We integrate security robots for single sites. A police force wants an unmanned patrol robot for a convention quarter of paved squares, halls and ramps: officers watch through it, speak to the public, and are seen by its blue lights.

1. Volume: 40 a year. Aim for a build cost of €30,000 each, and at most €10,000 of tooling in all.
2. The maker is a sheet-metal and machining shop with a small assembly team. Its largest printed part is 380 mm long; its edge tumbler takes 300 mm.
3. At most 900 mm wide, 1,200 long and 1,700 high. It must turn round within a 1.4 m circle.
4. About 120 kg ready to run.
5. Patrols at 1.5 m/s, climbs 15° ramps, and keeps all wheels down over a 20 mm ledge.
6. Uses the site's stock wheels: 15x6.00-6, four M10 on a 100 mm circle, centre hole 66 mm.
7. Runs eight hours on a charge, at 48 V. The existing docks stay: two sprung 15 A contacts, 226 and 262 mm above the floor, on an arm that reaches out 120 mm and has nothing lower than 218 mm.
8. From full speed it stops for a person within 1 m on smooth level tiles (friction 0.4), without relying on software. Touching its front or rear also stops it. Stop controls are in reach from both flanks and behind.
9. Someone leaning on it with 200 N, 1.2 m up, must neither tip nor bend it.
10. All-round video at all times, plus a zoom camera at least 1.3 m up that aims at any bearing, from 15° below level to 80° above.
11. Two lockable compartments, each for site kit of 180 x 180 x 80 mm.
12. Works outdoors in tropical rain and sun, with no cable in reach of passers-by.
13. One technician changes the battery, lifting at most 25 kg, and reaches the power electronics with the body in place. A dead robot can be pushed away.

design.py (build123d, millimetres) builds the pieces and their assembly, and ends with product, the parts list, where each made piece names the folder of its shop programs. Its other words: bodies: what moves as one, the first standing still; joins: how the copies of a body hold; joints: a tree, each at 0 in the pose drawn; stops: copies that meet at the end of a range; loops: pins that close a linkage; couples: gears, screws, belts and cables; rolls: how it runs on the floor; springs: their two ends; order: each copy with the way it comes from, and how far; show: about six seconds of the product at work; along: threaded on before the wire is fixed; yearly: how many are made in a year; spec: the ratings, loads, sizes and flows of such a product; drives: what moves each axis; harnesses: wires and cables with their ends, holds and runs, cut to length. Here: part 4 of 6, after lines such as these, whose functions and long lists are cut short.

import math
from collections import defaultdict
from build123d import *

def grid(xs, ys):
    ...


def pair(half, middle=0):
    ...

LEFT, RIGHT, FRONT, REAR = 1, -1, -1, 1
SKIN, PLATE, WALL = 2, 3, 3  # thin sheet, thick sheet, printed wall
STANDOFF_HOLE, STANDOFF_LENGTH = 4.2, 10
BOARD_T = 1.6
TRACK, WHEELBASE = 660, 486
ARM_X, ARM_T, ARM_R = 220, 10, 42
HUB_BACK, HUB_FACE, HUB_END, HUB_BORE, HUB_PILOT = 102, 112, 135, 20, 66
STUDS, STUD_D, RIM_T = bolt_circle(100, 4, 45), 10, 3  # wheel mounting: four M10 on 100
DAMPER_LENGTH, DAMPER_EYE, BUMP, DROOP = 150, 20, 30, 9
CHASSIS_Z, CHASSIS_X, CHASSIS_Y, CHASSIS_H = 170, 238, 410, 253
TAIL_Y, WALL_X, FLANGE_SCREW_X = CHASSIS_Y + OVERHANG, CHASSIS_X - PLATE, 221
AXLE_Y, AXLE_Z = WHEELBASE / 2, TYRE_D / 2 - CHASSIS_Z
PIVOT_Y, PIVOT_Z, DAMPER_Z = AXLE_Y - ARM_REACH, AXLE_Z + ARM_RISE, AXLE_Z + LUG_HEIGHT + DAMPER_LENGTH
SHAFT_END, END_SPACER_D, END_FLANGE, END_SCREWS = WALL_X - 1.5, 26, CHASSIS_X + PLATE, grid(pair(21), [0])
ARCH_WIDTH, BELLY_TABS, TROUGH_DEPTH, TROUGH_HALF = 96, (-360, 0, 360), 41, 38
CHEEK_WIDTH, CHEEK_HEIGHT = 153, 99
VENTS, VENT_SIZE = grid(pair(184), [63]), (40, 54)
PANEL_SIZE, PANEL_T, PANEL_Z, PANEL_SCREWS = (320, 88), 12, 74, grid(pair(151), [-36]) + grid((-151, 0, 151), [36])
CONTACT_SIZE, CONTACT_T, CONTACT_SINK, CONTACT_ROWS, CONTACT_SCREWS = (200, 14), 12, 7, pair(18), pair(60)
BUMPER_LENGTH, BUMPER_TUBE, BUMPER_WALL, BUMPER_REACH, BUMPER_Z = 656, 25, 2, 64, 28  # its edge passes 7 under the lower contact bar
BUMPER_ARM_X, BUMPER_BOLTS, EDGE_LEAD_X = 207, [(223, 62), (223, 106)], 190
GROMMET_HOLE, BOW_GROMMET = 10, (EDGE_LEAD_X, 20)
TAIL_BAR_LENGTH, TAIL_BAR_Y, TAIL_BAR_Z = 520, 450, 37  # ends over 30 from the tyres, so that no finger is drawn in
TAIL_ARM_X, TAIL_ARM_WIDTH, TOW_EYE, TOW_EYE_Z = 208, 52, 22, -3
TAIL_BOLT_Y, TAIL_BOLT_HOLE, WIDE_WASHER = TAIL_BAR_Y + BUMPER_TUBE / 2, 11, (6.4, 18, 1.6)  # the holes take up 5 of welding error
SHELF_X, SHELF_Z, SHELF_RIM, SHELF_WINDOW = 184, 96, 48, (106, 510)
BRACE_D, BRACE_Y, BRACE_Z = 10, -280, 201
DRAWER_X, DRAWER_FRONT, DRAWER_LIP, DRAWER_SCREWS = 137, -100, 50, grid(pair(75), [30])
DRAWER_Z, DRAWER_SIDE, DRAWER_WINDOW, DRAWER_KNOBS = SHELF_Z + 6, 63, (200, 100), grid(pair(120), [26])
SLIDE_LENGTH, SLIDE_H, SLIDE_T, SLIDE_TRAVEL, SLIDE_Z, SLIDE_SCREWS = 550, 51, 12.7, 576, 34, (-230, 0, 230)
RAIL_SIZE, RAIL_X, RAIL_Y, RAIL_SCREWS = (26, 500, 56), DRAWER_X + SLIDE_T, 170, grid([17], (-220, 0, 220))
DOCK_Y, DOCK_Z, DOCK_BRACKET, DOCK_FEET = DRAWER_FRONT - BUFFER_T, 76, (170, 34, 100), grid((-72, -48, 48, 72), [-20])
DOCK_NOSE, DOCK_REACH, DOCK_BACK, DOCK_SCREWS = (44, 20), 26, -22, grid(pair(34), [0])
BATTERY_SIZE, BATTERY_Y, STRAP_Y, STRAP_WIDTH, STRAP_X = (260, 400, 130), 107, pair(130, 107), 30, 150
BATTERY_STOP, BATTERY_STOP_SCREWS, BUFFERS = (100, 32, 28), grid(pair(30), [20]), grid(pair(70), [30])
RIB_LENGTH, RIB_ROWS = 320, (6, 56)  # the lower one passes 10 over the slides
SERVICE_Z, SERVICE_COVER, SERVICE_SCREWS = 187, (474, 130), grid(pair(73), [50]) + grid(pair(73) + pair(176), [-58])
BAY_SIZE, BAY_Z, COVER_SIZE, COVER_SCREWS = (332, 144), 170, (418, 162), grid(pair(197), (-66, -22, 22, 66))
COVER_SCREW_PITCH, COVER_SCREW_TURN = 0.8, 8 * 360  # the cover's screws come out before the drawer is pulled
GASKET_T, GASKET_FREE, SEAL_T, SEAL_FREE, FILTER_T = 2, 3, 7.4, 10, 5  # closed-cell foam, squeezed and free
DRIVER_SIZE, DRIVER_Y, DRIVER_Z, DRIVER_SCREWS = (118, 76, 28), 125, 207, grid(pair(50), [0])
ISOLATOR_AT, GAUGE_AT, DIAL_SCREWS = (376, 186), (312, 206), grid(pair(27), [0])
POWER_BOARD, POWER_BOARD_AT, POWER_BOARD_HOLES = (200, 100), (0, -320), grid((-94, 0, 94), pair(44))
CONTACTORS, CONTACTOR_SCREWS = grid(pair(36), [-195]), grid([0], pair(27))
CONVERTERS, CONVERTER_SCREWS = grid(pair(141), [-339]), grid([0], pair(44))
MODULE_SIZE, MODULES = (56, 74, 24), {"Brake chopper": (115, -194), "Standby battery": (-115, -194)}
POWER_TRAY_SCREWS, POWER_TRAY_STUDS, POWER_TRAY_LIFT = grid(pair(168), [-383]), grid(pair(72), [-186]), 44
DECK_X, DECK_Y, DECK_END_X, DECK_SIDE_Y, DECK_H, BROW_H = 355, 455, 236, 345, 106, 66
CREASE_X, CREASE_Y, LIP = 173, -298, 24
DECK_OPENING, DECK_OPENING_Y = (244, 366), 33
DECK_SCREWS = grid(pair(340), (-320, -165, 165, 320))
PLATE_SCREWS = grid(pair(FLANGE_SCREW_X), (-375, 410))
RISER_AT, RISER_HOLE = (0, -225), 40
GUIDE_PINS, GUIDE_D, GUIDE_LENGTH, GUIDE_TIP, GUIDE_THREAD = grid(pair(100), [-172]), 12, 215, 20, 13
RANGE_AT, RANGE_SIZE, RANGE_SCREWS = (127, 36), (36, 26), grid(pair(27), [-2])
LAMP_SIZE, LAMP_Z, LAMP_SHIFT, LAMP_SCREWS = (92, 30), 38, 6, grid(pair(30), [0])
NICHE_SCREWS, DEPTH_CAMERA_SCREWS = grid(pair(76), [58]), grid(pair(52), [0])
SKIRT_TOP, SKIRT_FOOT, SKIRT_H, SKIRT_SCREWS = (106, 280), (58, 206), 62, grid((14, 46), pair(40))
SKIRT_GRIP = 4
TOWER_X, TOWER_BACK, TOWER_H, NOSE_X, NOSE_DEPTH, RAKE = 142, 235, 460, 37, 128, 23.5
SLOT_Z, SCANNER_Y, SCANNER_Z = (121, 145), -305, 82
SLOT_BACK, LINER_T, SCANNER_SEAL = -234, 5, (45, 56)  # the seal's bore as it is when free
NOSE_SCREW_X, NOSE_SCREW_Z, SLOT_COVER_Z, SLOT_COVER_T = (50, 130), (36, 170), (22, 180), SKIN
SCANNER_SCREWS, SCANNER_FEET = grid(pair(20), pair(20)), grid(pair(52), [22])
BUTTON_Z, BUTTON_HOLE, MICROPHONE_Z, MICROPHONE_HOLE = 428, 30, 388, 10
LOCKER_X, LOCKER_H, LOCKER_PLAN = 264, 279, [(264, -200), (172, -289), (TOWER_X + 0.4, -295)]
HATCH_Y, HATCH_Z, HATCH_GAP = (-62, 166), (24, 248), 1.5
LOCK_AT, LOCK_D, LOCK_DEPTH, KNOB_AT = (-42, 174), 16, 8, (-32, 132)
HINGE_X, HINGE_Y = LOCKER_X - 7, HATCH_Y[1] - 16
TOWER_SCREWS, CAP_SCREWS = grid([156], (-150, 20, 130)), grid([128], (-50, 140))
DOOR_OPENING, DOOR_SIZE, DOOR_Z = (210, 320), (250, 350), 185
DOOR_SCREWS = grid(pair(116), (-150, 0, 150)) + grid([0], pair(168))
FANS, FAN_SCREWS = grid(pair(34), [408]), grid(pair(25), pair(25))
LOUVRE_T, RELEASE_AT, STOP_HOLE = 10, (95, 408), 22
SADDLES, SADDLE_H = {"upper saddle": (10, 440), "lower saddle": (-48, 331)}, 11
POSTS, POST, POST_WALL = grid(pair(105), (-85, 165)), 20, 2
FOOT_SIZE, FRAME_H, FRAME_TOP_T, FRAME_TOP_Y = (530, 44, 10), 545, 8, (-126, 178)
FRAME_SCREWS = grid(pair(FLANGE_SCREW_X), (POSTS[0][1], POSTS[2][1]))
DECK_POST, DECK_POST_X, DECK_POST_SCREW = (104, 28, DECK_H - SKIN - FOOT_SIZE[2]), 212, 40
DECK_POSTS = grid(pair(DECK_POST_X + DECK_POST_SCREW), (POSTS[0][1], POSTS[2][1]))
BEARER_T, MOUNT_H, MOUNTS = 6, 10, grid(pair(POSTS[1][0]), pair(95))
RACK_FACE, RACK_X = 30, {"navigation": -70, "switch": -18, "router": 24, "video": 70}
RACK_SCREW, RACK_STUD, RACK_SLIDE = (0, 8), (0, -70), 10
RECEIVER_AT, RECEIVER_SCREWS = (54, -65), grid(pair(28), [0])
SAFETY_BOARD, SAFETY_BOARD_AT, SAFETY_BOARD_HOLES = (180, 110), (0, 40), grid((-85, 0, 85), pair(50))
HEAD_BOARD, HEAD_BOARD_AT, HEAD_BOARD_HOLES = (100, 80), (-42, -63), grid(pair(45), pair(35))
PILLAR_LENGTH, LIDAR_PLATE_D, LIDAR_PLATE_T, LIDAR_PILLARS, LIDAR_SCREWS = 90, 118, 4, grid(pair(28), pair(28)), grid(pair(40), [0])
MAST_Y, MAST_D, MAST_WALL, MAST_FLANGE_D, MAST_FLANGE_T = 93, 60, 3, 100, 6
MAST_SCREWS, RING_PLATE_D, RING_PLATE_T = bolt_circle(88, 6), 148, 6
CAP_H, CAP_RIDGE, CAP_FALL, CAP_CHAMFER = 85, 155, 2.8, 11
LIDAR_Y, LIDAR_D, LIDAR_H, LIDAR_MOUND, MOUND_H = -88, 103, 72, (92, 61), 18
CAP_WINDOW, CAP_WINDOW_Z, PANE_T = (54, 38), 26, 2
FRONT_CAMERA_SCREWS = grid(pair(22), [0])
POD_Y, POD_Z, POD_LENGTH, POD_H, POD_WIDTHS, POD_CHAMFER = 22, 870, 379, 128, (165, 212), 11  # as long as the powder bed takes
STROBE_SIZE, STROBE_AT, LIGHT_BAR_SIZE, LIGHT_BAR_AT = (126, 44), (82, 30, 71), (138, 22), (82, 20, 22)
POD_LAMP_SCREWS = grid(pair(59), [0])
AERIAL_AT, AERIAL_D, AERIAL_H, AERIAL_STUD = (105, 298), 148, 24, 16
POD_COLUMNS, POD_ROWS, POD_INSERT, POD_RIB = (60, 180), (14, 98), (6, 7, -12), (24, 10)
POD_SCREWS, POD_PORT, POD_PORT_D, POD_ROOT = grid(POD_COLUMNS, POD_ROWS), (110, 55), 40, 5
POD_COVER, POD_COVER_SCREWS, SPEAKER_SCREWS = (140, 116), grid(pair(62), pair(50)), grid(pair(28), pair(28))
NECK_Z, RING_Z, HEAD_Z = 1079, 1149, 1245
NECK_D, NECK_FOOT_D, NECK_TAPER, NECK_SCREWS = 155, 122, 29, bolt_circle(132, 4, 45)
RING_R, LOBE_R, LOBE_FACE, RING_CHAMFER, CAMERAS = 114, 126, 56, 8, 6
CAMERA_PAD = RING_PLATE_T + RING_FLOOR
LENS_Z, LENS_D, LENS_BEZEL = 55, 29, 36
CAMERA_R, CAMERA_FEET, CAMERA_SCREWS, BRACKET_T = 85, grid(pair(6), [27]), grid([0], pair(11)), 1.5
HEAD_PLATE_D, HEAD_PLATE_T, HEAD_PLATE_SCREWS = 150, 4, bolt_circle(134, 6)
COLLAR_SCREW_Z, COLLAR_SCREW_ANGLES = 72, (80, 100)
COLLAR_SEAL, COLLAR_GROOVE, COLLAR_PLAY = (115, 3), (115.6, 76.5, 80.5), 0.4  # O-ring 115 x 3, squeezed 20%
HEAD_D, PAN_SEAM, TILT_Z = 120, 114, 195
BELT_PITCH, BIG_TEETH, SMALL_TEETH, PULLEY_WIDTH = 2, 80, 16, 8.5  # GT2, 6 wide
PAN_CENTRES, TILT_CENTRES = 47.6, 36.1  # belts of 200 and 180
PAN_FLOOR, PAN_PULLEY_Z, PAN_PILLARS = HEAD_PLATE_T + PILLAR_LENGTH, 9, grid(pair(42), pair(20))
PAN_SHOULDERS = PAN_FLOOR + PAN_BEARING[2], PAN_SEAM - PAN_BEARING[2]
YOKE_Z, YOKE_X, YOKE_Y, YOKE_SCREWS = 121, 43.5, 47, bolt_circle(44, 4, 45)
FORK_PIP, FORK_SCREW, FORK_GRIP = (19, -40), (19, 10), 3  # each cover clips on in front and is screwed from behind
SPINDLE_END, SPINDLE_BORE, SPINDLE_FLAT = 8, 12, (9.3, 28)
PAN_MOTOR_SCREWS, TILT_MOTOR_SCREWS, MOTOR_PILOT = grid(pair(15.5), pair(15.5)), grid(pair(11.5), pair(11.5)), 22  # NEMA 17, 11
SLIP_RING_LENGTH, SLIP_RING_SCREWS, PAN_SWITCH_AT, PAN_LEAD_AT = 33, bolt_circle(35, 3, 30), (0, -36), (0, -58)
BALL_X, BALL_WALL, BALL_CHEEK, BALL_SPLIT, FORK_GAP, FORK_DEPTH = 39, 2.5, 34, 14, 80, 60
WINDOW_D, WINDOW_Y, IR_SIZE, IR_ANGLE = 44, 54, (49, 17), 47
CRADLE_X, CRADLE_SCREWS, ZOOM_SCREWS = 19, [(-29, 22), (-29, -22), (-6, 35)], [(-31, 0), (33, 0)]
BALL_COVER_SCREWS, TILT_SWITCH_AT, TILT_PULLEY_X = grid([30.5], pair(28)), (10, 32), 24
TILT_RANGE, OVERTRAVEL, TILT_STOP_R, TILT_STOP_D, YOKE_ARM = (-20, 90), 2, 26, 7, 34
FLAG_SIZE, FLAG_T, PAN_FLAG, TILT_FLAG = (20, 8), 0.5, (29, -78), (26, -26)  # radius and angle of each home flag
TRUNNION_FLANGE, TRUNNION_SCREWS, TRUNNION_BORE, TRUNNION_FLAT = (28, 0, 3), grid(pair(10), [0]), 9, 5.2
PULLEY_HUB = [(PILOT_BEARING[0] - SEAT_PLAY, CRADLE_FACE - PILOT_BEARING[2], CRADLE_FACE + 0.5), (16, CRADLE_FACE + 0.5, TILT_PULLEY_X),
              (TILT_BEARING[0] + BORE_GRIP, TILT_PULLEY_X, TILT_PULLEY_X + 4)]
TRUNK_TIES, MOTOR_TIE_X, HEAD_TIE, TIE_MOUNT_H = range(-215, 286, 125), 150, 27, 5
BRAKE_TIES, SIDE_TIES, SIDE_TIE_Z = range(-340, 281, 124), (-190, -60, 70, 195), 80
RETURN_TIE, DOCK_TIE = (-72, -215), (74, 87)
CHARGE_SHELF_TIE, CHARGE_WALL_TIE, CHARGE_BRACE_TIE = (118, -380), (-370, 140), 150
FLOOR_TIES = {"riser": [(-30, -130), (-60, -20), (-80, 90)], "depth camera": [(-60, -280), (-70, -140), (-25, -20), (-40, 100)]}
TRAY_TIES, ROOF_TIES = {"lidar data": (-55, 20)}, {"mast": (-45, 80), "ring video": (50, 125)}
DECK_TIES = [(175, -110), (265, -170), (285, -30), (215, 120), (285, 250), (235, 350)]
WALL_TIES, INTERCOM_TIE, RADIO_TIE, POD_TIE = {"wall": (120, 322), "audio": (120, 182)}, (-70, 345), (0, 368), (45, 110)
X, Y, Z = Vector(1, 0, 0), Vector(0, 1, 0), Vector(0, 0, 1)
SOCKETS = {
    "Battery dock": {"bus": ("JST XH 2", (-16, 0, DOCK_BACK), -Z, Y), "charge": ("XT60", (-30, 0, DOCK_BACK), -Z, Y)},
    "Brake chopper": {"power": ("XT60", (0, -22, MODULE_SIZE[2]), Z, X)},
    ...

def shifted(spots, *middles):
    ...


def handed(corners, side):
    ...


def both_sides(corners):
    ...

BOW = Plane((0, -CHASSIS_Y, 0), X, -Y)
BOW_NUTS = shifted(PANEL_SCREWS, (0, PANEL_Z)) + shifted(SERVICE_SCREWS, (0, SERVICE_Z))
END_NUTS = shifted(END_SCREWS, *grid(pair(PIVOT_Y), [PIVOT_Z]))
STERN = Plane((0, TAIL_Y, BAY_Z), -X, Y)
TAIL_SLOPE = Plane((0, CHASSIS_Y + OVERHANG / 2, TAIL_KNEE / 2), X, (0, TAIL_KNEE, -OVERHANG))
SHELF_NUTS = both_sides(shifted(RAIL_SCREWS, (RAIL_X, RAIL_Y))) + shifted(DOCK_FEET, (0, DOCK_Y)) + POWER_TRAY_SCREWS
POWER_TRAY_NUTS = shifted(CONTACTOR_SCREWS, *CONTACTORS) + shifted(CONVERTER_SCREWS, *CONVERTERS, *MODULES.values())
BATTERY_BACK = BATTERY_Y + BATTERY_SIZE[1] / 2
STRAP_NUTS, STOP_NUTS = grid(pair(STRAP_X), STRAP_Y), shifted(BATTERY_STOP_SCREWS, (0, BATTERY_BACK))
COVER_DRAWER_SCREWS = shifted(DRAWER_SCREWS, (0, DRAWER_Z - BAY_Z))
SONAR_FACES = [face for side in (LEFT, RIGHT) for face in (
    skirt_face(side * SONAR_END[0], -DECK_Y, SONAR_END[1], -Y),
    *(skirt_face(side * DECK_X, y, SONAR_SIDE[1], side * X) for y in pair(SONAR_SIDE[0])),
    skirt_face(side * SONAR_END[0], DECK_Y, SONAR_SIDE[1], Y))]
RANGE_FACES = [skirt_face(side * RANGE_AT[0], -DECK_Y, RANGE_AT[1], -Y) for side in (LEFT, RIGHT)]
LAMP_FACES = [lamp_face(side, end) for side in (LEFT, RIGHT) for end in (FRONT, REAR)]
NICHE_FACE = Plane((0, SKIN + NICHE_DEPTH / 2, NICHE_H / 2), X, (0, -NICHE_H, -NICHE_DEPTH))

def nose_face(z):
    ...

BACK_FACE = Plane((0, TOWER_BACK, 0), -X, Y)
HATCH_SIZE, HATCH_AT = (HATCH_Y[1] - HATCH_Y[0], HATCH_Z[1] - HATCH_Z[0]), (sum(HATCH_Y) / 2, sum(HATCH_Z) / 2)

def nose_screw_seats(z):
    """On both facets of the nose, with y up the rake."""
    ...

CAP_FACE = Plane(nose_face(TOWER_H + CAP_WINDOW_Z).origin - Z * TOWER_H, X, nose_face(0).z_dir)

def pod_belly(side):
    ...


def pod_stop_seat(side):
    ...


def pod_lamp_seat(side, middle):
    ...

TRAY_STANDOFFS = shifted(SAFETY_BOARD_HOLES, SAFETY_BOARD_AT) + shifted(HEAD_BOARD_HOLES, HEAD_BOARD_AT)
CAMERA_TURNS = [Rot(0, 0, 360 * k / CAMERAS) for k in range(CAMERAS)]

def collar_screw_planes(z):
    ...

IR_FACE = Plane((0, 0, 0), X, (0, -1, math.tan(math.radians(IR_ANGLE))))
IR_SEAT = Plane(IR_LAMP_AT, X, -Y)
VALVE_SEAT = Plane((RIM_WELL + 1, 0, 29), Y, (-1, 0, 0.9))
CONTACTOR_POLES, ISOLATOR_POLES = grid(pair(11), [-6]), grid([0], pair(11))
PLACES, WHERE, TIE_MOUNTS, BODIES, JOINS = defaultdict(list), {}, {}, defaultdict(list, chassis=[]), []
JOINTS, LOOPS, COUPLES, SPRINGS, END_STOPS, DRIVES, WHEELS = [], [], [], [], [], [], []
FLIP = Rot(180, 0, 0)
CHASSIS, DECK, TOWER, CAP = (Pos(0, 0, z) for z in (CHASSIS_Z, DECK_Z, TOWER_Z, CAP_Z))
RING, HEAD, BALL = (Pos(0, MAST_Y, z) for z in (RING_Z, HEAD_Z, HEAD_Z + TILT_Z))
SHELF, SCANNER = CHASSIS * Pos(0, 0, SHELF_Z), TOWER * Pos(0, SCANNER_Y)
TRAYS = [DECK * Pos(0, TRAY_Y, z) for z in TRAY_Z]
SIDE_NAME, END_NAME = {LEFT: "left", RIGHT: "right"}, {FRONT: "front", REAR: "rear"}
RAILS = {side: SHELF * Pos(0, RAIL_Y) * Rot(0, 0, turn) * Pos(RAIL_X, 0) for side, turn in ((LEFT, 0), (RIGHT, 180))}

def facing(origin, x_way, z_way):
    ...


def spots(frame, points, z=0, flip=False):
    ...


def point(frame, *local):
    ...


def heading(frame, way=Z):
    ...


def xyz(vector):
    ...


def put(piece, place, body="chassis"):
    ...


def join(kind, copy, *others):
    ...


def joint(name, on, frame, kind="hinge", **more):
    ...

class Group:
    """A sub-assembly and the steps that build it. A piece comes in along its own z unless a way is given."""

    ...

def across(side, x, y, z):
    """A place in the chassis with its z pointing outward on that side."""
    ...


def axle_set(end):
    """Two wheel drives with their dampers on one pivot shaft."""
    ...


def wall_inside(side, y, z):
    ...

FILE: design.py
def chassis_weldment():
    """MIG-welded, dressed and powder coated; then tie mounts, filters and grommets go on."""
    box, floor, tail = Group("chassis weldment"), Group("shelf"), Group("tail")
    bow = CHASSIS * BOW.location
    front = box.fit("Front wall", CHASSIS)
    box.fit("Clinch nut M4", spots(bow, BOW_NUTS, -PLATE, True), held=("press", front))
    box.fit("Clinch nut M6", spots(bow, both_sides(BUMPER_BOLTS), -PLATE, True), held=("press", front))
    shelf = floor.fit("Shelf", SHELF, held=("weld", front))
    floor.fit("Clinch nut M4", spots(SHELF, SHELF_NUTS, -SKIN, True), held=("press", shelf))
    floor.fit("Keyhole stud", spots(SHELF, POWER_TRAY_STUDS), held=("press", shelf))
    box.take(floor, Y)
    rear = tail.fit("Rear wall", CHASSIS, held=("weld", shelf))
    tail.fit("Clinch nut M5", spots(CHASSIS * STERN.location, COVER_SCREWS, -PLATE, True), held=("press", rear))
    for side, hand in SIDE_NAME.items():
        eye, seat = Group(f"{hand} towing eye"), CHASSIS * Pos(side * TAIL_ARM_X, 0)
        arm = eye.fit("Rear bumper arm", seat, held=("weld", rear))
        eye.fit("Clinch nut M6", seat * Pos(0, TAIL_BOLT_Y, TAIL_BAR_Z - BUMPER_TUBE / 2 - PLATE) * FLIP, held=("press", arm))
        tail.take(eye, Y)
    box.take(tail, Y)
    brace = None
    for side in (LEFT, RIGHT):
        flank = Group(f"{SIDE_NAME[side]} flank")
        wall = flank.fit(f"{SIDE_NAME[side].title()} wall", CHASSIS)
        flank.fit("Damper boss", [wall_inside(side, y, DAMPER_Z) for y in pair(AXLE_Y)], held=("weld", wall))
        flank.fit("Clinch nut M6", spots(CHASSIS, [s for s in PLATE_SCREWS + FRAME_SCREWS if s[0] * side > 0], CHASSIS_H - PLATE, True),
                  held=("press", wall))
        flank.fit("Clinch nut M5", spots(CHASSIS, grid([side * FLANGE_SCREW_X], BELLY_TABS), PLATE), held=("press", wall))
        flank.fit("Clinch nut M5", [wall_inside(side, *at) for at in END_NUTS], held=("press", wall))
        box.take(flank, side * X)
        brace = brace or box.fit("Brace", across(LEFT, 0, BRACE_Y, BRACE_Z), -X, 500)
        join("weld", wall, front, rear, brace)
    for side, hand in SIDE_NAME.items():
        for k, y in enumerate(TRUNK_TIES):
            box.tie_mount(f"{hand} trunk {k}", shelf, point(SHELF, side * (SHELF_X - SKIN), y, SHELF_RIM - 12), Y, -side * X)
        for end, which in END_NAME.items():
            for lead, (_, (x, *_), *_) in list(SOCKETS["Servo driver"].items())[:2]:
                box.tie_mount(f"{which} {hand} {lead}", shelf, point(SHELF, side * MOTOR_TIE_X, end * DRIVER_Y - side * x, -SKIN), X, -Z)
    for k, y in enumerate(BRAKE_TIES):
        box.tie_mount(f"brakes {k}", shelf, point(SHELF, 0, y, -SKIN), Y, -Z)
    box.tie_mount("charge shelf", shelf, point(SHELF, *CHARGE_SHELF_TIE, -SKIN), X, -Z)
    box.tie_mount("charge wall", "Left wall-1", point(CHASSIS, WALL_X, *CHARGE_WALL_TIE), Z, -X, path=[xyz(-40 * X), xyz(140 * Z)])
    box.fit("Vent filter", spots(bow, shifted(VENTS, (0, -2)), -PLATE, True), held=("glue", front))
    box.fit("Lead grommet", bow * Pos(*BOW_GROMMET), held=("snap", front))
    box.fit("Lead grommet", CHASSIS * TAIL_SLOPE.location * Pos(EDGE_LEAD_X, 0), held=("snap", rear),
            path=[xyz(8 * TAIL_SLOPE.z_dir), xyz(60 * Y)])
    return box


def fit_board(group, piece, seat, screws):
    group.fit(piece, seat)
    group.fit("Button screw M3x8", spots(seat, screws, BOARD_T))


def fit_washered(group, screw, seats):
    group.fit("Wide washer", seats, travel=20)
    group.fit(screw, [seat * Pos(0, 0, WIDE_WASHER[2]) for seat in seats], travel=40)


def power_tray():
    group, top = Group("power tray"), SHELF * Pos(0, 0, SKIN)
    tray = group.fit("Power tray", top)
    group.fit("Clinch nut M4", spots(top, POWER_TRAY_NUTS, -SKIN, True), held=("press", tray))
    group.fit("Standoff", spots(top, shifted(POWER_BOARD_HOLES, POWER_BOARD_AT), -SKIN), -Z, held=("press", tray))
    group.tie_mount("Battery return", tray, point(top, *RETURN_TIE), Y, Z)
    fit_board(group, "Power board", top * Pos(*POWER_BOARD_AT, STANDOFF_LENGTH - SKIN), POWER_BOARD_HOLES)
    for seat in spots(top, CONTACTORS):
        group.fit("Contactor", seat)
        group.fit("Button screw M4x8", spots(seat, CONTACTOR_SCREWS, 4))
        group.fit("Button screw M5x8", spots(seat, CONTACTOR_POLES, 48))
    for piece, seat in zip(("Converter 24 V", "Converter 12 V", *MODULES), spots(top, [*CONVERTERS, *MODULES.values()])):
        group.fit(piece, seat)
        group.fit("Button screw M4x8", spots(seat, CONVERTER_SCREWS, 4))
    return group


def bumper(end, tube, length, reach, height, arms=()):
    group, middle = Group(f"{END_NAME[end]} bumper"), CHASSIS * Pos(0, end * (reach + BUMPER_TUBE / 2), height)
    bar = group.fit(tube, middle)
    for piece, place in arms:
        group.fit(piece, place, -end * Y, held=("weld", bar))
    for side in (LEFT, RIGHT):
        group.fit("Tube plug", middle * facing((side * length / 2, 0, 0), Y, side * X), held=("press", bar))
    group.fit("Bar grommet", middle * facing((EDGE_LEAD_X, -end * BUMPER_TUBE / 2, 0), X, -end * Y), held=("snap", bar))
    group.fit(f"{END_NAME[end].title()} touch edge", middle * facing((0, end * BUMPER_TUBE / 2, 0), X, end * Y), held=("glue", bar))
    return group


def fit_chassis(robot):
    for end in (FRONT, REAR):
        robot.take(axle_set(end), -Z, 260)
        for side in (LEFT, RIGHT):
            pivot = across(side, 0, end * PIVOT_Y, PIVOT_Z)
            robot.fit("End spacer", pivot)
            robot.fit("Button screw M10x20", pivot * Pos(0, 0, END_FLANGE))
            robot.fit("Black screw M5x8", spots(pivot, END_SCREWS, END_FLANGE))
            robot.fit("Shoulder screw", across(side, ARM_X - DAMPER_EYE, end * AXLE_Y, DAMPER_Z) * FLIP)
    for end in (FRONT, REAR):
        for side in (LEFT, RIGHT):
            seat = wall_inside(side, end * DRIVER_Y, DRIVER_Z)
            robot.fit("Servo driver", seat)
            robot.fit("Black screw M4x10", spots(seat, DRIVER_SCREWS, -PLATE, True))
    for piece, middle in (("Isolator", ISOLATOR_AT), ("Battery gauge", GAUGE_AT)):
        seat = wall_inside(RIGHT, *middle) * Rot(0, 180, 0)
        robot.fit(piece, seat, X)
        robot.fit("Button screw M3x8", spots(seat, DIAL_SCREWS, PLATE))
    robot.fit("Button screw M5x8", spots(WHERE["Isolator-1"], ISOLATOR_POLES, -30, True))
    robot.take(power_tray(), path=[xyz(-RACK_SLIDE * Y), xyz(POWER_TRAY_LIFT * Z), xyz(-300 * Y)])
    robot.fit("Button screw M4x8", spots(SHELF, POWER_TRAY_SCREWS, SKIN), path=[xyz(60 * Z), xyz(-80 * Y)])

    bow = CHASSIS * BOW.location
    dock, seat = Group("charging contacts"), bow * Pos(0, PANEL_Z)
    dock.fit("Contact panel", seat)
    dock.fit("Contact bar", spots(seat, grid([0], CONTACT_ROWS), PANEL_T - CONTACT_SINK))
    dock.fit("Button screw M4x10", spots(seat, grid(CONTACT_SCREWS, CONTACT_ROWS), 0, True))
    dock.fit("Terminal screw M4x6", spots(seat, grid([0], CONTACT_ROWS), PANEL_T - CONTACT_SINK, True))
    robot.take(dock, -Y)
    robot.fit("Button screw M4x20", spots(seat, PANEL_SCREWS, PANEL_T))

    arms = [(f"{hand.title()} bumper arm", CHASSIS * Pos(side * BUMPER_ARM_X, -CHASSIS_Y)) for side, hand in SIDE_NAME.items()]
    arms.append(("Front lead tube", CHASSIS))
    robot.take(bumper(FRONT, "Bumper bar", BUMPER_LENGTH, CHASSIS_Y + BUMPER_REACH, BUMPER_Z, arms), -Y)
    robot.fit("Black screw M6x12", spots(bow, both_sides(BUMPER_BOLTS), PLATE))
    robot.take(bumper(REAR, "Rear bumper bar", TAIL_BAR_LENGTH, TAIL_BAR_Y, TAIL_BAR_Z, [("Rear lead tube", CHASSIS)]), Y, 140)
    fit_washered(robot, "Cap screw M6x35", spots(CHASSIS, grid(pair(TAIL_ARM_X), [TAIL_BOLT_Y]), TAIL_BAR_Z + BUMPER_TUBE / 2))


def battery_drawer():
    drawer, floor = Group("battery drawer", "drawer"), CHASSIS * Pos(0, 0, DRAWER_Z)
    tray = drawer.fit("Drawer", floor)
    drawer.fit("Clinch nut M5", spots(floor, STRAP_NUTS, DRAWER_SIDE, True) + spots(floor, STOP_NUTS, 0, True), held=("press", tray))
    drawer.fit("Clinch nut M5", spots(CHASSIS * STERN.location, COVER_DRAWER_SCREWS, GASKET_T - PLATE, True), held=("press", tray))
    for side, rail in RAILS.items():
        seat = SHELF * facing((side * DRAWER_X, RAIL_Y, SLIDE_Z), Y, side * X)
        members = [put("Slide outer", seat), put("Slide middle", seat, "drawer runner"), put("Slide inner", seat, "drawer")]
        drawer.step(members, side * X)
        drawer.fit("Button screw M4x6", spots(seat, grid(SLIDE_SCREWS, [0]), -PLATE, True))
        drawer.fit("Drawer rail", rail, side * X, body="chassis")
        drawer.fit("Button screw M4x6", spots(seat, grid(SLIDE_SCREWS, [0]), SLIDE_T + PLATE), body="chassis")
    unscrewed = {f"cover screw {k + 1}": COVER_SCREW_TURN for k in range(len(COVER_SCREWS))}
    for name, on, between in (("drawer runner", "chassis", members[:2]), ("drawer", "drawer runner", members[1:])):
        joint(name, on, facing(seat.position, X, Y), "slide", range=[0, SLIDE_TRAVEL / 2], holds_by=between, after=unscrewed)
        END_STOPS.extend({"joint": name, "at": at, "between": between} for at in (0, SLIDE_TRAVEL / 2))

    drawer.fit("Battery buffer", spots(floor * facing((0, DRAWER_FRONT + PLATE, 0), -X, Y), BUFFERS), held=("glue", tray))
    pack = drawer.fit("Battery", floor * Pos(0, BATTERY_Y, PLATE), path=[xyz(10 * Y), xyz(80 * Z)])
    stop = floor * Pos(0, BATTERY_BACK, PLATE)
    drawer.fit("Battery stop", stop, Y, 40)
    drawer.fit("Button screw M5x8", spots(stop, BATTERY_STOP_SCREWS, PLATE), travel=150)
    drawer.fit("Battery pad", spots(floor, grid([0], STRAP_Y), PLATE + BATTERY_SIZE[2]), held=("glue", pack))
    drawer.fit("Battery strap", spots(floor, grid([0], STRAP_Y), DRAWER_SIDE + PLATE), travel=150)
    drawer.fit("Button screw M5x8", spots(floor, STRAP_NUTS, DRAWER_SIDE + PLATE + SKIN), travel=100)
    return drawer


def fit_battery(robot):
    robot.take(battery_drawer(), path=[xyz(-12 * Y), xyz(260 * Z)])
    for rail in RAILS.values():
        robot.fit("Button screw M4x8", spots(rail, RAIL_SCREWS, PLATE), travel=180)
    dock, foot = Group("battery dock"), SHELF * Pos(0, DOCK_Y)
    face = foot * facing((0, 0, 0), -X, Y)
    bracket = dock.fit("Dock bracket", foot)
    dock.fit("Battery buffer", spots(face, BUFFERS), held=("glue", bracket))
    dock.tie_mount("dock", bracket, point(face, *DOCK_TIE, -PLATE), X, -Y)
    dock.fit("Battery dock", face * Pos(0, DOCK_Z, -PLATE), -Y)
    dock.fit("Button screw M4x10", spots(face * Pos(0, DOCK_Z), DOCK_SCREWS))
    dock.fit("Button screw M5x8", spots(face * Pos(0, DOCK_Z), ISOLATOR_POLES, DOCK_BACK - PLATE, True))
    robot.take(dock, path=[xyz(-16 * Y), xyz(180 * Z)])
    robot.fit("Button screw M4x8", spots(foot, DOCK_FEET, PLATE), travel=180)


def top_plate():
    group, niche = Group("top plate"), DECK * Pos(0, -DECK_Y)
    plate = group.fit("Top plate", DECK)
    group.fit("Clinch nut M4", spots(niche, NICHE_SCREWS, -PLATE, True), held=("press", plate))
    group.fit("Clinch nut M4", spots(DECK, both_sides(shifted(SKIRT_SCREWS, (CHASSIS_X, 0)))), held=("press", plate))
    group.fit("Grommet", DECK * Pos(*RISER_AT), held=("snap", plate))
    for name, row in FLOOR_TIES.items():
        for k, at in enumerate(row):
            group.tie_mount(f"{name} {k}", plate, point(DECK, *at), Y, Z)
    group.fit("Guide pin", spots(DECK, GUIDE_PINS))
    group.fit("Black screw M6x12", spots(DECK, GUIDE_PINS, -PLATE, True))
    eye, face = Group("depth camera"), niche * NICHE_FACE.location
    eye.fit("Camera niche", niche)
    eye.fit("Depth camera", face, -heading(face))
    eye.fit("Tapping screw", spots(face, DEPTH_CAMERA_SCREWS, -14, True))
    group.take(eye)
    group.fit("Button screw M4x10", spots(niche, NICHE_SCREWS, WALL))
    return group


def frame():
    """The frame, TIG-welded with 5356 filler, with its two damped trays and the lidar."""
    group, top = Group("frame"), DECK * Pos(0, 0, FRAME_H)
    feet = group.fit("Frame foot", spots(DECK, [(0, y) for _, y in POSTS[::2]]))
    posts = group.fit("Frame post", spots(DECK, POSTS, FOOT_SIZE[2]))
    for k, side in enumerate((RIGHT, LEFT)):
        join("weld", feet[k], *posts[2 * k:2 * k + 2])
        group.fit("Tray bearer", [tray * Pos(POSTS[k][0], 0, -PLATE - MOUNT_H) for tray in TRAYS], side * X, held=("weld", *posts[k::2]))
    roof = group.fit("Frame top", top, held=("weld", *posts))
    mast = group.fit("Mast", top * Pos(0, MAST_Y), held=("weld", roof))
    group.fit("Mast flange", RING, held=("weld", mast))
    for name, at in ROOF_TIES.items():
        group.tie_mount(name, roof, point(top, *at, -FRAME_TOP_T), X, -Z, path=[xyz(-20 * Z), xyz(200 * Y)])

    rack = Group("computer tray")
    tray, bays = rack.fit("Computer tray", TRAYS[0]), grid(RACK_X.values(), [RACK_FACE])
    rack.fit("Clinch nut M4", spots(TRAYS[0], shifted([RACK_SCREW], *bays), -PLATE, True), held=("press", tray))
    rack.fit("Keyhole stud", spots(TRAYS[0], shifted([RACK_STUD], *bays)), held=("press", tray))
    for piece, x in zip(("Navigation computer", "Ethernet switch", "Router", "Video computer"), RACK_X.values()):
        rack.fit(piece, TRAYS[0] * Pos(x, RACK_FACE), path=[xyz(RACK_SLIDE * Y), xyz(160 * Z)])
    rack.fit("Button screw M4x8", spots(TRAYS[0], shifted([RACK_SCREW], *bays), SKIN), travel=160)
    boards = Group("board tray")
    tray = boards.fit("Board tray", TRAYS[1])
    boards.fit("Standoff", spots(TRAYS[1], TRAY_STANDOFFS, -PLATE), -Z, held=("press", tray))
    fit_board(boards, "Safety board", TRAYS[1] * Pos(*SAFETY_BOARD_AT, STANDOFF_LENGTH - PLATE), SAFETY_BOARD_HOLES)
    fit_board(boards, "Head board", TRAYS[1] * Pos(*HEAD_BOARD_AT, STANDOFF_LENGTH - PLATE), HEAD_BOARD_HOLES)
    boards.fit("Receiver", TRAYS[1] * Pos(*RECEIVER_AT))
    boards.fit("Button screw M4x8", spots(TRAYS[1] * Pos(*RECEIVER_AT), RECEIVER_SCREWS, -PLATE, True))
    for name, at in TRAY_TIES.items():
        boards.tie_mount(name, tray, point(TRAYS[1], *at, -PLATE), Y, -Z)
    for seat, loaded in zip(TRAYS, (rack, boards)):
        group.fit("Rubber mount", spots(seat, MOUNTS, -PLATE - MOUNT_H))
        group.take(loaded, X, 360)
        for k, side in enumerate((RIGHT, LEFT)):
            group.fit("Button screw M4x8", spots(seat, MOUNTS[k::2]), path=[xyz(30 * Z), xyz(side * 160 * X)])

    seat = top * Pos(0, LIDAR_Y, PILLAR_LENGTH)
    group.fit("Pillar", spots(seat, LIDAR_PILLARS, -PILLAR_LENGTH))
    plate = group.fit("Lidar plate", seat)
    group.fit("Countersunk screw M4x10", spots(seat, LIDAR_PILLARS, LIDAR_PLATE_T))
    group.step([put(piece, seat * Pos(0, 0, LIDAR_PLATE_T)) for piece in ("Lidar", "Lidar top")])
    group.fit("Button screw M4x10", spots(seat, LIDAR_SCREWS, 0, True))
    group.fit("Roof seal", seat * Pos(0, 0, LIDAR_PLATE_T), travel=90, held=("glue", plate))
    return group


def deck():
    """TIG-welded, dressed and painted; then its sensors and lamps go in."""
    group = Group("deck")
    top = group.fit("Deck top", DECK)
    front = group.fit("Deck front", DECK, -Y, held=("weld", top))
    for side in (LEFT, RIGHT):
        group.fit(f"{SIDE_NAME[side].title()} deck corner", DECK, (side * X - Y + Z).normalized(), held=("weld", top, front))
    for k, side in enumerate((RIGHT, LEFT)):
        group.fit("Clinch nut M5", spots(DECK, DECK_SCREWS[k::2], SKIN), held=("press", top),
                  path=[xyz(10 * Z), xyz(-side * 40 * X), xyz(-80 * Z)])
    group.fit("Clinch nut M5", spots(SCANNER, SCANNER_FEET, -SKIN, True), travel=140, held=("press", top))
    for k, (x, y) in enumerate(DECK_POSTS):
        post, seat = Group(f"deck post {k + 1}"), DECK * facing((math.copysign(DECK_POST_X, x), y, FOOT_SIZE[2]), x * X, Z)
        web = post.fit("Deck post", seat, held=("weld", top))
        post.fit("Clinch nut M6", seat * Pos(DECK_POST_SCREW, 0, SKIN), held=("press", web), path=[xyz(10 * Z), xyz(heading(seat, X) * 40)])
        group.take(post, -Z, 140)
    group.fit("Deck dam", TOWER * Pos(0, DECK_OPENING_Y), held=("glue", top))
    slope = Plane(point(DECK, 0, -DECK_Y, BROW_H), X, (0, DECK_H - BROW_H, -DECK_Y - CREASE_Y)).offset(SKIN)
    for side, hand in SIDE_NAME.items():
        first, *others = handed(DECK_TIES, side)
        group.tie_mount(f"{hand} deck 0", front, slope.from_local_coords(first), X, slope.z_dir, 140)
        for k, at in enumerate(others, 1):
            group.tie_mount(f"{hand} deck {k}", top, point(TOWER, *at, -SKIN), X if k == 3 else Y, -Z, 140)
    for seat in (DECK * face.location for face in SONAR_FACES):
        group.fit("Sonar", seat)
        group.fit("Sonar nut", seat * Pos(0, 0, -SKIN) * FLIP)
    for seat in (DECK * face.location for face in RANGE_FACES):
        group.fit("Range sensor", seat, Y)
        group.fit("Button screw M3x8", spots(seat, RANGE_SCREWS))
    for seat in (DECK * face.location for face in LAMP_FACES):
        group.fit("Corner lamp", seat)
        group.fit("Button screw M3x8", spots(seat, LAMP_SCREWS, -SKIN, True))
    return group


def pod_wall(side):
    """The tower's inner face behind a pod's lower front corner, with y upward."""
    return facing((side * (TOWER_X - SKIN), POD_Y, POD_Z), -side * Y, -side * X)


def pod(side):
    group, origin = Group(f"{SIDE_NAME[side]} pod"), Pos(side * TOWER_X, POD_Y, POD_Z)
    shell = group.fit(f"{SIDE_NAME[side].title()} pod", origin)
    group.fit("Insert M6", [origin * facing((0, y, z), Y, -side * X) for y, z in POD_SCREWS], held=("press", shell))
    roof = origin * Pos(side * AERIAL_AT[0], AERIAL_AT[1], POD_H)
    group.step([put("Aerial", roof), put("Aerial gasket", roof)])
    group.fit("Panel nut M16", roof * Pos(0, 0, -WALL) * FLIP, travel=140)
    belly, tie = origin * pod_belly(side).location, point(origin, side * POD_TIE[0], POD_TIE[1], WALL)
    group.tie_mount(f"{SIDE_NAME[side]} pod", shell, tie, X, Z, path=[xyz(30 * Z), xyz(belly.position - tie), xyz(-140 * Z)])
    stop = origin * pod_stop_seat(side).location
    group.fit("Stop button", stop)
    group.fit("Panel nut M22", stop * Pos(0, 0, -WALL) * FLIP, path=[xyz(-60 * Y), xyz(-side * 32 * X), xyz(-160 * Z)])
    return group


def close_pod(group, side):
    """Once the tower's harness is laid, lamps and speaker are connected in front of their openings and screwed on."""
    origin = Pos(side * TOWER_X, POD_Y, POD_Z)
    strobe, bar = (origin * pod_lamp_seat(side, middle).location for middle in (STROBE_AT, LIGHT_BAR_AT))
    for lamp in ([put("Strobe", strobe), *(put("Strobe lens", place) for place in spots(strobe, grid([0], pair(10)), 12))],
                 [put("Light bar", bar), put("Light bar lens", bar * Pos(0, 0, 14))]):
        group.step(lamp, -Y)
        join("glue", *lamp)
    group.fit("Tapping screw", spots(strobe, POD_LAMP_SCREWS, 2) + spots(bar, POD_LAMP_SCREWS, 2))
    cover, belly = Group(f"{SIDE_NAME[side]} speaker"), origin * pod_belly(side).location
    cover.fit("Pod cover", belly)
    cover.fit("Speaker", belly, -heading(belly))
    cover.fit("Button screw M3x8", spots(belly, SPEAKER_SCREWS, SKIN))
    group.take(cover, heading(belly))
    group.fit("Tapping screw", spots(belly, POD_COVER_SCREWS, SKIN))


def fit_hatch(group, side, shell, stop):
    name, lock, out = f"{SIDE_NAME[side]} hatch", f"{SIDE_NAME[side]} lock", side * X
    door = Group(f"{name} leaf", name)
    leaf = door.fit("Hatch", TOWER * Pos(side * (LOCKER_X - SKIN / 2), 0))
    door.fit("Hatch pane", TOWER * Pos(side * (LOCKER_X - SKIN - PANE_T / 2), 0), -out, held=("glue", leaf))
    barrel, knob = (TOWER * facing((side * LOCKER_X, y, z), -Y, out) for y, z in (LOCK_AT, KNOB_AT))
    door.fit("Knob", knob)
    door.fit("Button screw M4x8", knob * Pos(0, 0, -SKIN) * FLIP)
    plug = put("Lock plug", barrel, lock)
    body = put("Lock body", barrel, name)
    door.step([body, plug], out)
    door.fit("Panel nut M16", barrel * Pos(0, 0, -SKIN) * FLIP)
    group.take(door, out)
    group.fit("Lock cam", barrel, -out, body=lock)
    group.fit("Button screw M4x8", barrel * Pos(0, 0, -LOCK_DEPTH - SKIN) * FLIP, body=lock)
    for z, way in zip(HATCH_Z, (-Z, Z)):
        pivot = TOWER * facing((side * HINGE_X, HINGE_Y, z), out, way)
        parts = put("Hinge leaf", pivot, name), put("Hinge socket", pivot)
        group.step(list(parts), -out)
        join("glue", parts[0], leaf)
        join("glue", parts[1], shell)
    joint(name, "chassis", TOWER * facing((side * HINGE_X, HINGE_Y, HATCH_AT[1]), X, side * Z), range=[0, 100], after={lock: 90})
    joint(lock, name, barrel, range=[0, 90], holds_by=[plug, body])
    END_STOPS.append({"joint": name, "at": 0, "between": [leaf, stop]})


def tower():
    """TIG-welded, dressed and painted; then hatches, fittings, pods and cap go on."""
    group, back_face = Group("tower"), TOWER * BACK_FACE.location
    back = group.fit("Tower back", TOWER)
    sides = {side: group.fit(f"{SIDE_NAME[side].title()} tower side", TOWER, side * X, held=("weld", back)) for side in (LEFT, RIGHT)}
    noses = [group.fit(piece, TOWER, -Y, held=("weld", *sides.values())) for piece in ("Upper nose", "Lower nose")]
    lockers = []
    for side, panel in sides.items():
        group.fit("Clinch nut M5", spots(TOWER, handed(TOWER_SCREWS, side), SKIN), held=("press", panel))
        group.fit("Pod bearer", spots(pod_wall(side), grid([-side * y for y in POD_COLUMNS], [0])), held=("weld", panel))
        box = Group(f"{SIDE_NAME[side]} locker")
        shell = box.fit(f"{SIDE_NAME[side].title()} locker", TOWER)
        stop = box.fit("Hatch stop", TOWER * Pos(side * (LOCKER_X - 1.5 * SKIN), HATCH_Y[0] - 7, LOCK_AT[1]), -side * X, held=("weld", shell))
        group.take(box, side * X)
        join("weld", shell, panel)
        lockers.append((side, shell, stop))
    for fitting in lockers:
        fit_hatch(group, *fitting)
    group.fit("Clinch nut M4", spots(back_face, shifted(DOOR_SCREWS, (0, DOOR_Z)), -SKIN, True), held=("press", back))
    for side, panel in sides.items():
        for name, at in WALL_TIES.items():
            group.tie_mount(f"{SIDE_NAME[side]} {name}", panel, point(TOWER, side * (TOWER_X - SKIN), *at), Z, -side * X)
        for k, y in enumerate(SIDE_TIES[side == RIGHT:]):
            group.tie_mount(f"{SIDE_NAME[side]} side {k}", panel, point(TOWER, side * (TOWER_X - SKIN), y, SIDE_TIE_Z), Y, -side * X)
    for name, at in SADDLES.items():
        seat = TOWER * facing((SKIN - TOWER_X, *at), Z, X)
        TIE_MOUNTS[name] = group.fit("Tie saddle", seat)
        group.fit("Button screw M4x8", seat * Pos(0, 0, -SKIN) * FLIP)
    group.tie_mount("intercom", sides[LEFT], point(TOWER, TOWER_X - SKIN, *INTERCOM_TIE), Y, -X)
    group.tie_mount("radio", back, point(back_face, *RADIO_TIE, -SKIN), Z, -Y)
    liner = group.fit("Slot liner", TOWER, -Z, 220, held=("glue", *noses))
    for piece, z in zip(("Lower slot cover", "Upper slot cover"), NOSE_SCREW_Z):
        group.fit(piece, TOWER, -Y)
        for face in nose_screw_seats(z):
            group.fit("Long tapping screw", TOWER * face.offset(SLOT_COVER_T).location)
    group.fit("Scanner seal", SCANNER * Pos(0, 0, SLOT_Z[0] - LINER_T), -Z, 180, held=("glue", liner))
    for side in (LEFT, RIGHT):
        group.take(pod(side), side * X, 140)
        fit_washered(group, "Cap screw M6x20", spots(pod_wall(side), handed(POD_SCREWS, -side), PLATE))
    for seat in spots(back_face, FANS, -SKIN):
        group.fit("Fan", seat, -Y)
        group.fit("Fan louvre", seat * Pos(0, 0, SKIN))
        group.fit("Button screw M4x20", spots(seat, FAN_SCREWS, SKIN + LOUVRE_T))
    group.fit("Release button", back_face * Pos(*RELEASE_AT))
    group.fit("Panel nut M22", back_face * Pos(*RELEASE_AT, -SKIN) * FLIP)
    button, microphone = (TOWER * nose_face(z).location for z in (BUTTON_Z, MICROPHONE_Z))
    group.step([put("Call button", button), put("Call button cap", button)], heading(button))
    group.fit("Panel nut M30", button * Pos(0, 0, -SKIN) * FLIP)
    group.fit("Microphone", microphone)
    group.fit("Panel nut M10", microphone * Pos(0, 0, -SKIN) * FLIP)
    for side in (LEFT, RIGHT):
        close_pod(group, side)

    hood, face = Group("cap"), CAP * CAP_FACE.location
    brow = hood.fit("Front cap", CAP)
    shell = hood.fit("Rear cap", CAP, Y, held=("glue", brow))
    for half, screw in zip((brow, shell), CAP_SCREWS):
        hood.fit("Insert M4", spots(CAP, both_sides([screw]), 0, True), held=("press", half))
    hood.fit("Cap pane", face, held=("glue", brow))
    hood.fit("Front camera", face, -heading(face), 120)
    hood.fit("Tapping screw", spots(face, FRONT_CAMERA_SCREWS, -14, True))
    hood.fit("Roof seal", CAP * Pos(0, MAST_Y, CAP_H), held=("glue", shell))
    slope = CAP * facing((0, (CAP_RIDGE + TOWER_BACK) / 2, (CAP_H + 5) / 2), X, -Y - Z)
    hood.fit("Radio aerial", slope * Pos(0, 0, WALL), travel=80, held=("glue", shell))
    group.take(hood)
    for side in (LEFT, RIGHT):
        group.fit("Button screw M4x8", spots(CAP, handed(CAP_SCREWS, side), -SKIN, True),
                  path=[xyz(-40 * Z), xyz(-side * 60 * X), xyz(-TOWER_H * Z)])
    return group


def camera_ring():
    group = Group("ring")
    group.fit("Ring plate", RING)
    group.fit("Neck", Pos(0, MAST_Y, NECK_Z), -Z)
    group.fit("Long tapping screw", spots(RING, NECK_SCREWS, RING_PLATE_T))
    group.fit("Pillar", spots(RING, HEAD_PLATE_SCREWS, RING_PLATE_T))
    shell = group.fit("Camera ring", RING, travel=120)
    for k, turn in enumerate(CAMERA_TURNS):
        eye, foot = Group(f"ring camera {k + 1}"), RING * turn * Pos(0, -CAMERA_R, CAMERA_PAD)
        seat = foot * facing((0, 0, LENS_Z - CAMERA_PAD), X, -Y)
        eye.fit("Camera bracket", foot)
        eye.fit("Ring camera", seat)
        eye.fit("Button screw M3x8", spots(seat, CAMERA_SCREWS, -BRACKET_T, True))
        group.take(eye, path=[xyz(heading(seat) * -56), xyz(120 * Z)])
        group.fit("Button screw M3x12", spots(foot, CAMERA_FEET, BRACKET_T), travel=110)
        group.fit("Ring glass", seat * Pos(0, 0, LOBE_R - CAMERA_R), held=("glue", shell))
    return group


def stepper(group, axis, seat, way):
    """A stepper motor, its rotor on a hinge of its own."""
    parts = [put(f"{axis.title()} motor", seat, group.body), put(f"{axis.title()} rotor", seat, f"{axis} rotor")]
    group.step(parts, way)
    return parts


def flag_seat(pulley, radius, angle):
    return pulley * Rot(0, 0, angle) * Pos(radius, 0, PULLEY_WIDTH)

def ball():
    side = BALL * Plane.YZ.location
    cradle, seat = Group("cradle", "tilt"), side * Pos(0, 0, CRADLE_X)
    plate = cradle.fit("Cradle", seat)
    pilot = cradle.bearing("Pilot bearing", side * Pos(0, 0, PULLEY_HUB[0][1]), X, "pan", "tilt")
    camera = cradle.fit("Zoom camera", BALL, -X)
    cradle.tie_mount("flank", camera, point(BALL, -CRADLE_X, HEAD_TIE, 0), Y, -X)
    cradle.fit("Button screw M3x8", spots(seat, ZOOM_SCREWS, PLATE))
    shaft = seat * Pos(0, -TILT_CENTRES)
    motor = stepper(cradle, "tilt", shaft * Rot(0, 0, 90), -X)
    cradle.fit("Button screw M2.5x6", spots(shaft, TILT_MOTOR_SCREWS, PLATE))
    pinion = cradle.fit("Tilt pinion", shaft * Pos(0, 0, TILT_PULLEY_X - CRADLE_X), body="tilt rotor", held=("press", motor[1]))
    switch = seat * Pos(*TILT_SWITCH_AT, PLATE) * Rot(0, 0, -20)
    cradle.fit("Tilt home switch", switch)
    cradle.fit("Button screw M3x8", switch * Pos(0, 0, 2))
    wheel = Group("tilt pulley", "pan")
    pulley = wheel.fit("Tilt pulley", side * Pos(0, 0, TILT_PULLEY_X))
    hub = wheel.fit("Pulley hub", side, -X, held=("press", pulley))
    wheel.fit("Home flag", flag_seat(WHERE[pulley], *TILT_FLAG), held=("glue", pulley))
    cradle.take(wheel, X)
    for ring, bed in zip(pilot, (hub, plate)):
        join("glue", ring, bed)  # slide fits, with retaining compound
    # The endless belts are laid over their pulleys, and the motors pulled back in their slots
    belt = cradle.fit("Tilt belt", side * Pos(0, 0, TILT_PULLEY_X + PULLEY_WIDTH / 2) * Rot(0, 0, -90), in_place="wound")

    group = Group("ball", "tilt")
    shell = group.fit("Ball", BALL)
    group.fit("Head glass", BALL * Plane.XZ.offset(WINDOW_Y).location, held=("glue", shell))
    group.fit("Lamp window", BALL * IR_FACE.location, held=("glue", shell))
    group.fit("Infrared lamp", BALL * IR_SEAT.location, Y, 100, held=("glue", shell))
    for way in (X, -X):
        group.bearing("Tilt bearing", BALL * facing(BALL_CHEEK * way, Y, way), way, "pan", "tilt", bore=shell)
        group.fit("Trunnion shim", BALL * facing(BALL_X * way, Y, way), body="pan")  # picked to suit the folded yoke
    group.take(cradle, Y, 120)
    group.fit("Cap screw M3x16", spots(side, CRADLE_SCREWS, BALL_CHEEK + 1))

    joint("tilt", "pan", BALL * facing((0, 0, 0), Y, -X), range=list(TILT_RANGE))  # lugs meet the yoke just past each end
    joint("tilt rotor", "tilt", shaft * FLIP)
    COUPLES.append({"follows": "tilt rotor", "drive": "tilt", "between": [pinion, pulley], "belt": belt})
    DRIVES.append({"joint": "tilt", "by": motor, "rated": 0.3, "peak": 0.5, "speed": 40})
    return group


def fit_fork(group):
    floor = HEAD * Pos(0, 0, YOKE_Z)
    yoke = group.fit("Yoke", floor, body="pan")
    group.fit("Button screw M3x8", spots(floor, YOKE_SCREWS, PLATE), body="pan", travel=100)
    group.fit("Spindle boot", floor * Pos(0, 0, PLATE), body="pan", travel=100, held=("press", "Pan spindle-1"))
    group.tie_mount("yoke", yoke, point(BALL, -YOKE_X, 0, -HEAD_TIE), Z, -X, body="pan")
    group.take(ball(), Z, 140)
    for piece, way in (("Drive trunnion", X), ("Cable trunnion", -X)):
        seat = BALL * facing(YOKE_X * way, Y, way)
        group.fit(piece, seat, body="pan")
        group.fit("Button screw M3x6", spots(seat, TRUNNION_SCREWS, TRUNNION_FLANGE[2]), body="pan")
    join("glue", "Cable trunnion-1", "Tilt bearing inner ring-2")  # it slides in by hand, with low-strength retaining compound
    group.fit("Cap screw M4x25", WHERE["Drive trunnion-1"] * Pos(0, 0, TRUNNION_FLANGE[2]), body="pan")
    group.fit("Ball cover", BALL, Y, body="tilt")
    for way in (X, -X):
        group.fit("Tapping screw", spots(BALL * facing((BALL_CHEEK + 2) * way, Y, way), BALL_COVER_SCREWS), body="tilt")
    for piece, side in (("Fork cover", LEFT), ("Right fork cover", RIGHT)):
        group.fit(piece, BALL, side * X, 80, body="pan", held=("snap", yoke))
        group.fit("Button screw M3x6", floor * facing((side * FORK_SCREW[0], YOKE_Y + FORK_GRIP, FORK_SCREW[1]), X, Y), body="pan")


def head():
    joint("pan", "chassis", HEAD)
    joint("pan rotor", "chassis", HEAD * Pos(0, PAN_CENTRES))
    grub = facing((0, 0, PAN_PULLEY_Z + PULLEY_WIDTH + 3.5), Y, X)
    group = Group("head")
    base = group.fit("Pan base", HEAD)
    group.fit("Collar O-ring", HEAD * Pos(0, 0, sum(COLLAR_GROOVE[1:]) / 2), -Z, 30)
    rings = [group.bearing("Pan bearing", HEAD * Pos(0, 0, z), way, "pan", "chassis", bore=base)[0]
             for z, way in ((PAN_FLOOR, -Z), (PAN_SHOULDERS[1], Z))]
    post = Group("spindle", "pan")
    spindle = post.fit("Pan spindle", HEAD)
    post.fit("Pan seal", HEAD * Pos(0, 0, PAN_SEAM), held=("press", spindle))
    group.take(post, Z, 140)
    join("glue", spindle, *rings)  # it slides in by hand, with retaining compound
    group.fit("Spindle circlip", HEAD * Pos(0, 0, PAN_FLOOR) * FLIP, travel=100, body="pan", held=("snap", spindle))
    group.fit("Pillar", spots(HEAD, PAN_PILLARS, PAN_FLOOR, True))

    floor, shaft = Group("pan drive"), HEAD * Pos(0, PAN_CENTRES)
    floor.fit("Head plate", HEAD)
    motor = stepper(floor, "pan", shaft, -Z)
    floor.fit("Button screw M3x8", spots(shaft, PAN_MOTOR_SCREWS, HEAD_PLATE_T))
    pinion = floor.fit("Pan pinion", shaft * Pos(0, 0, PAN_PULLEY_Z), body="pan rotor")
    floor.fit("Set screw M3x4", shaft * grub * Pos(0, 0, 6), body="pan rotor")
    capsule = [put("Slip ring", HEAD), put("Slip ring rotor", HEAD, "pan")]
    floor.step(capsule, -Z)
    floor.fit("Button screw M3x8", spots(HEAD, SLIP_RING_SCREWS, -2.5, True))
    floor.fit("Pan home switch", HEAD * Pos(*PAN_SWITCH_AT, HEAD_PLATE_T))
    floor.fit("Button screw M3x8", HEAD * Pos(*PAN_SWITCH_AT, HEAD_PLATE_T + 2))
    floor.fit("Drive sleeve", HEAD * Pos(0, 0, SPINDLE_END), body="pan", held=("press", capsule[1], "Pan spindle-1"))
    pulley = floor.fit("Pan pulley", HEAD * Pos(0, 0, PAN_PULLEY_Z), body="pan")
    floor.fit("Home flag", flag_seat(WHERE[pulley], *PAN_FLAG), body="pan", held=("glue", pulley))
    belt = floor.fit("Pan belt", HEAD * Pos(0, 0, PAN_PULLEY_Z + PULLEY_WIDTH / 2) * Rot(0, 0, 90), in_place="wound")
    group.take(floor, -Z)
    group.fit("Button screw M4x10", spots(HEAD, PAN_PILLARS, 0, True))
    group.fit("Set screw M3x4", HEAD * grub * Pos(0, 0, SPINDLE_FLAT[0] + 4), body="pan")
    fit_fork(group)
    COUPLES.append({"follows": "pan rotor", "drive": "pan", "between": [pinion, pulley], "belt": belt})
    DRIVES.append({"joint": "pan", "by": motor, "rated": 0.6, "peak": 1, "speed": 60})
    return group


def body():
    """Deck, scanner and tower are joined on the bench and lowered over the frame as one."""
    group, scanner = deck(), Group("scanner")
    scanner.fit("Scanner bracket", SCANNER)
    scanner.fit("Scanner", SCANNER * Pos(0, 0, SCANNER_Z))
    scanner.fit("Button screw M3x8", spots(SCANNER, SCANNER_SCREWS, SCANNER_Z - SKIN, True))
    group.take(scanner)
    group.fit("Button screw M5x8", spots(SCANNER, SCANNER_FEET, SKIN))
    group.take(tower(), Z, 220)
    group.fit("Button screw M5x8", spots(TOWER, both_sides(TOWER_SCREWS), -SKIN, True), travel=140)
    return group


def fit_superstructure(robot):
    robot.take(top_plate())
    robot.fit("Black screw M6x12", spots(DECK, PLATE_SCREWS))
    robot.take(frame())
    robot.fit("Cap screw M6x20", spots(DECK, FRAME_SCREWS, FOOT_SIZE[2]))
    robot.take(body(), Z, 760)
    robot.fit("Button screw M5x8", spots(DECK, DECK_SCREWS, -PLATE, True))
    robot.fit("Cap screw M6x20", spots(DECK, DECK_POSTS, -PLATE, True))
    for turn in (0, 180):
        seat = DECK * Rot(0, 0, turn) * Pos(CHASSIS_X, 0, -PLATE)
        robot.fit("Side skirt", seat, path=[xyz(heading(seat, X) * 3), xyz(-20 * Z), xyz(heading(seat, X) * 140)])
        robot.fit("Button screw M4x10", spots(seat, SKIRT_SCREWS, -SKIRT_GRIP, True), travel=90)
    robot.take(camera_ring())
    robot.fit("Button screw M5x12", spots(RING, MAST_SCREWS, RING_PLATE_T), travel=110)
    robot.take(head())
    robot.fit("Button screw M4x10", spots(HEAD, HEAD_PLATE_SCREWS, HEAD_PLATE_T))
    robot.fit("Collar", HEAD * Pos(0, 0, HEAD_PLATE_T), travel=270)
    for plane in collar_screw_planes(COLLAR_SCREW_Z):
        robot.fit("Button screw M4x10", HEAD * plane.offset(HEAD_D / 2 + 5).location)


def fit_covers(robot):
    door, seat = Group("rear door"), TOWER * BACK_FACE.location * Pos(0, DOOR_Z, GASKET_T)
    robot.fit("Door gasket", seat * Pos(0, 0, -GASKET_T), held=("glue", "Tower back-1"))
    leaf = door.fit("Rear door", seat)
    door.fit("Door filter", seat * Pos(0, -115) * FLIP, held=("glue", leaf))
    robot.take(door, Y, 260)
    robot.fit("Button screw M4x8", spots(seat, DOOR_SCREWS, SKIN))
    stern = CHASSIS * STERN.location
    robot.fit("Cover gasket", stern, held=("glue", "Rear wall-1"))
    lid, seat = Group("battery cover", "drawer"), stern * Pos(0, 0, GASKET_T)
    plate = lid.fit("Battery cover", seat)
    lid.fit("Cover rib", [seat * facing((-RIB_LENGTH / 2, y, -POST / 2), Y, X) for y in RIB_ROWS], -Y, held=("weld", plate))
    lid.fit("Knob", spots(seat, DRAWER_KNOBS, PLATE))
    lid.fit("Button screw M4x8", spots(seat, DRAWER_KNOBS, 0, True))
    robot.take(lid, Y)
    robot.fit("Button screw M5x12", spots(seat, COVER_DRAWER_SCREWS, PLATE), body="drawer")
    for k, place in enumerate(spots(seat, COVER_SCREWS, PLATE), 1):
        robot.fit("Button screw M5x12", place, body=f"cover screw {k}")
        joint(f"cover screw {k}", "chassis", place, "screw", pitch=COVER_SCREW_PITCH, range=[0, COVER_SCREW_TURN], comes_out=True)
    seat = CHASSIS * BOW.location * Pos(0, SERVICE_Z, GASKET_T)
    robot.fit("Service gasket", seat * Pos(0, 0, -GASKET_T), held=("glue", "Front wall-1"))
    lid = Group("service cover")
    plate = lid.fit("Service cover", seat)
    cheeks = grid(pair(WALL_X - CHEEK_WIDTH / 2), [-CHASSIS_Y - GASKET_T - SKIN])
    lid.fit("Cheek", spots(CHASSIS, cheeks, SERVICE_Z + SERVICE_COVER[1] / 2), -Y, held=("weld", plate))
    robot.take(lid, -Y)
    robot.fit("Black screw M4x10", spots(seat, SERVICE_SCREWS, SKIN))
    belly = Group("belly pan")
    pan = belly.fit("Belly pan", CHASSIS)
    belly.fit("Trough end", [CHASSIS * Rot(0, 0, turn) * Pos(x, 0) for turn in (0, 180) for x in pair(CHASSIS_X - SKIN / 2)], held=("weld", pan))
    robot.take(belly, -Z)
    robot.fit("Button screw M5x8", spots(CHASSIS, grid(pair(FLANGE_SCREW_X), BELLY_TABS), -SKIN, True))


def fit_wheels(robot):
    for end in (FRONT, REAR):
        for side in (LEFT, RIGHT):
            wheel, middle = f"{END_NAME[end]} {SIDE_NAME[side]} wheel", across(side, TRACK / 2, end * AXLE_Y, AXLE_Z)
            tyre = put("Tyre", middle, wheel)
            robot.step([put("Rim", middle, wheel), tyre, put("Valve", middle * VALVE_SEAT.location, wheel)], side * X, 160)
            axle = across(side, ARM_X, end * AXLE_Y, AXLE_Z)
            robot.fit("Wheel nut", spots(axle, STUDS, HUB_FACE + RIM_T), body=wheel, travel=90)
            robot.fit("Hub cap", axle, body=wheel, held=("snap", f"Hub-{len(WHEELS) + 1}"))
            WHEELS.append([wheel, tyre])


ROBOT = chassis_weldment()
for stage in (fit_chassis, fit_battery, fit_superstructure, fit_covers, fit_wheels):
    stage(ROBOT)
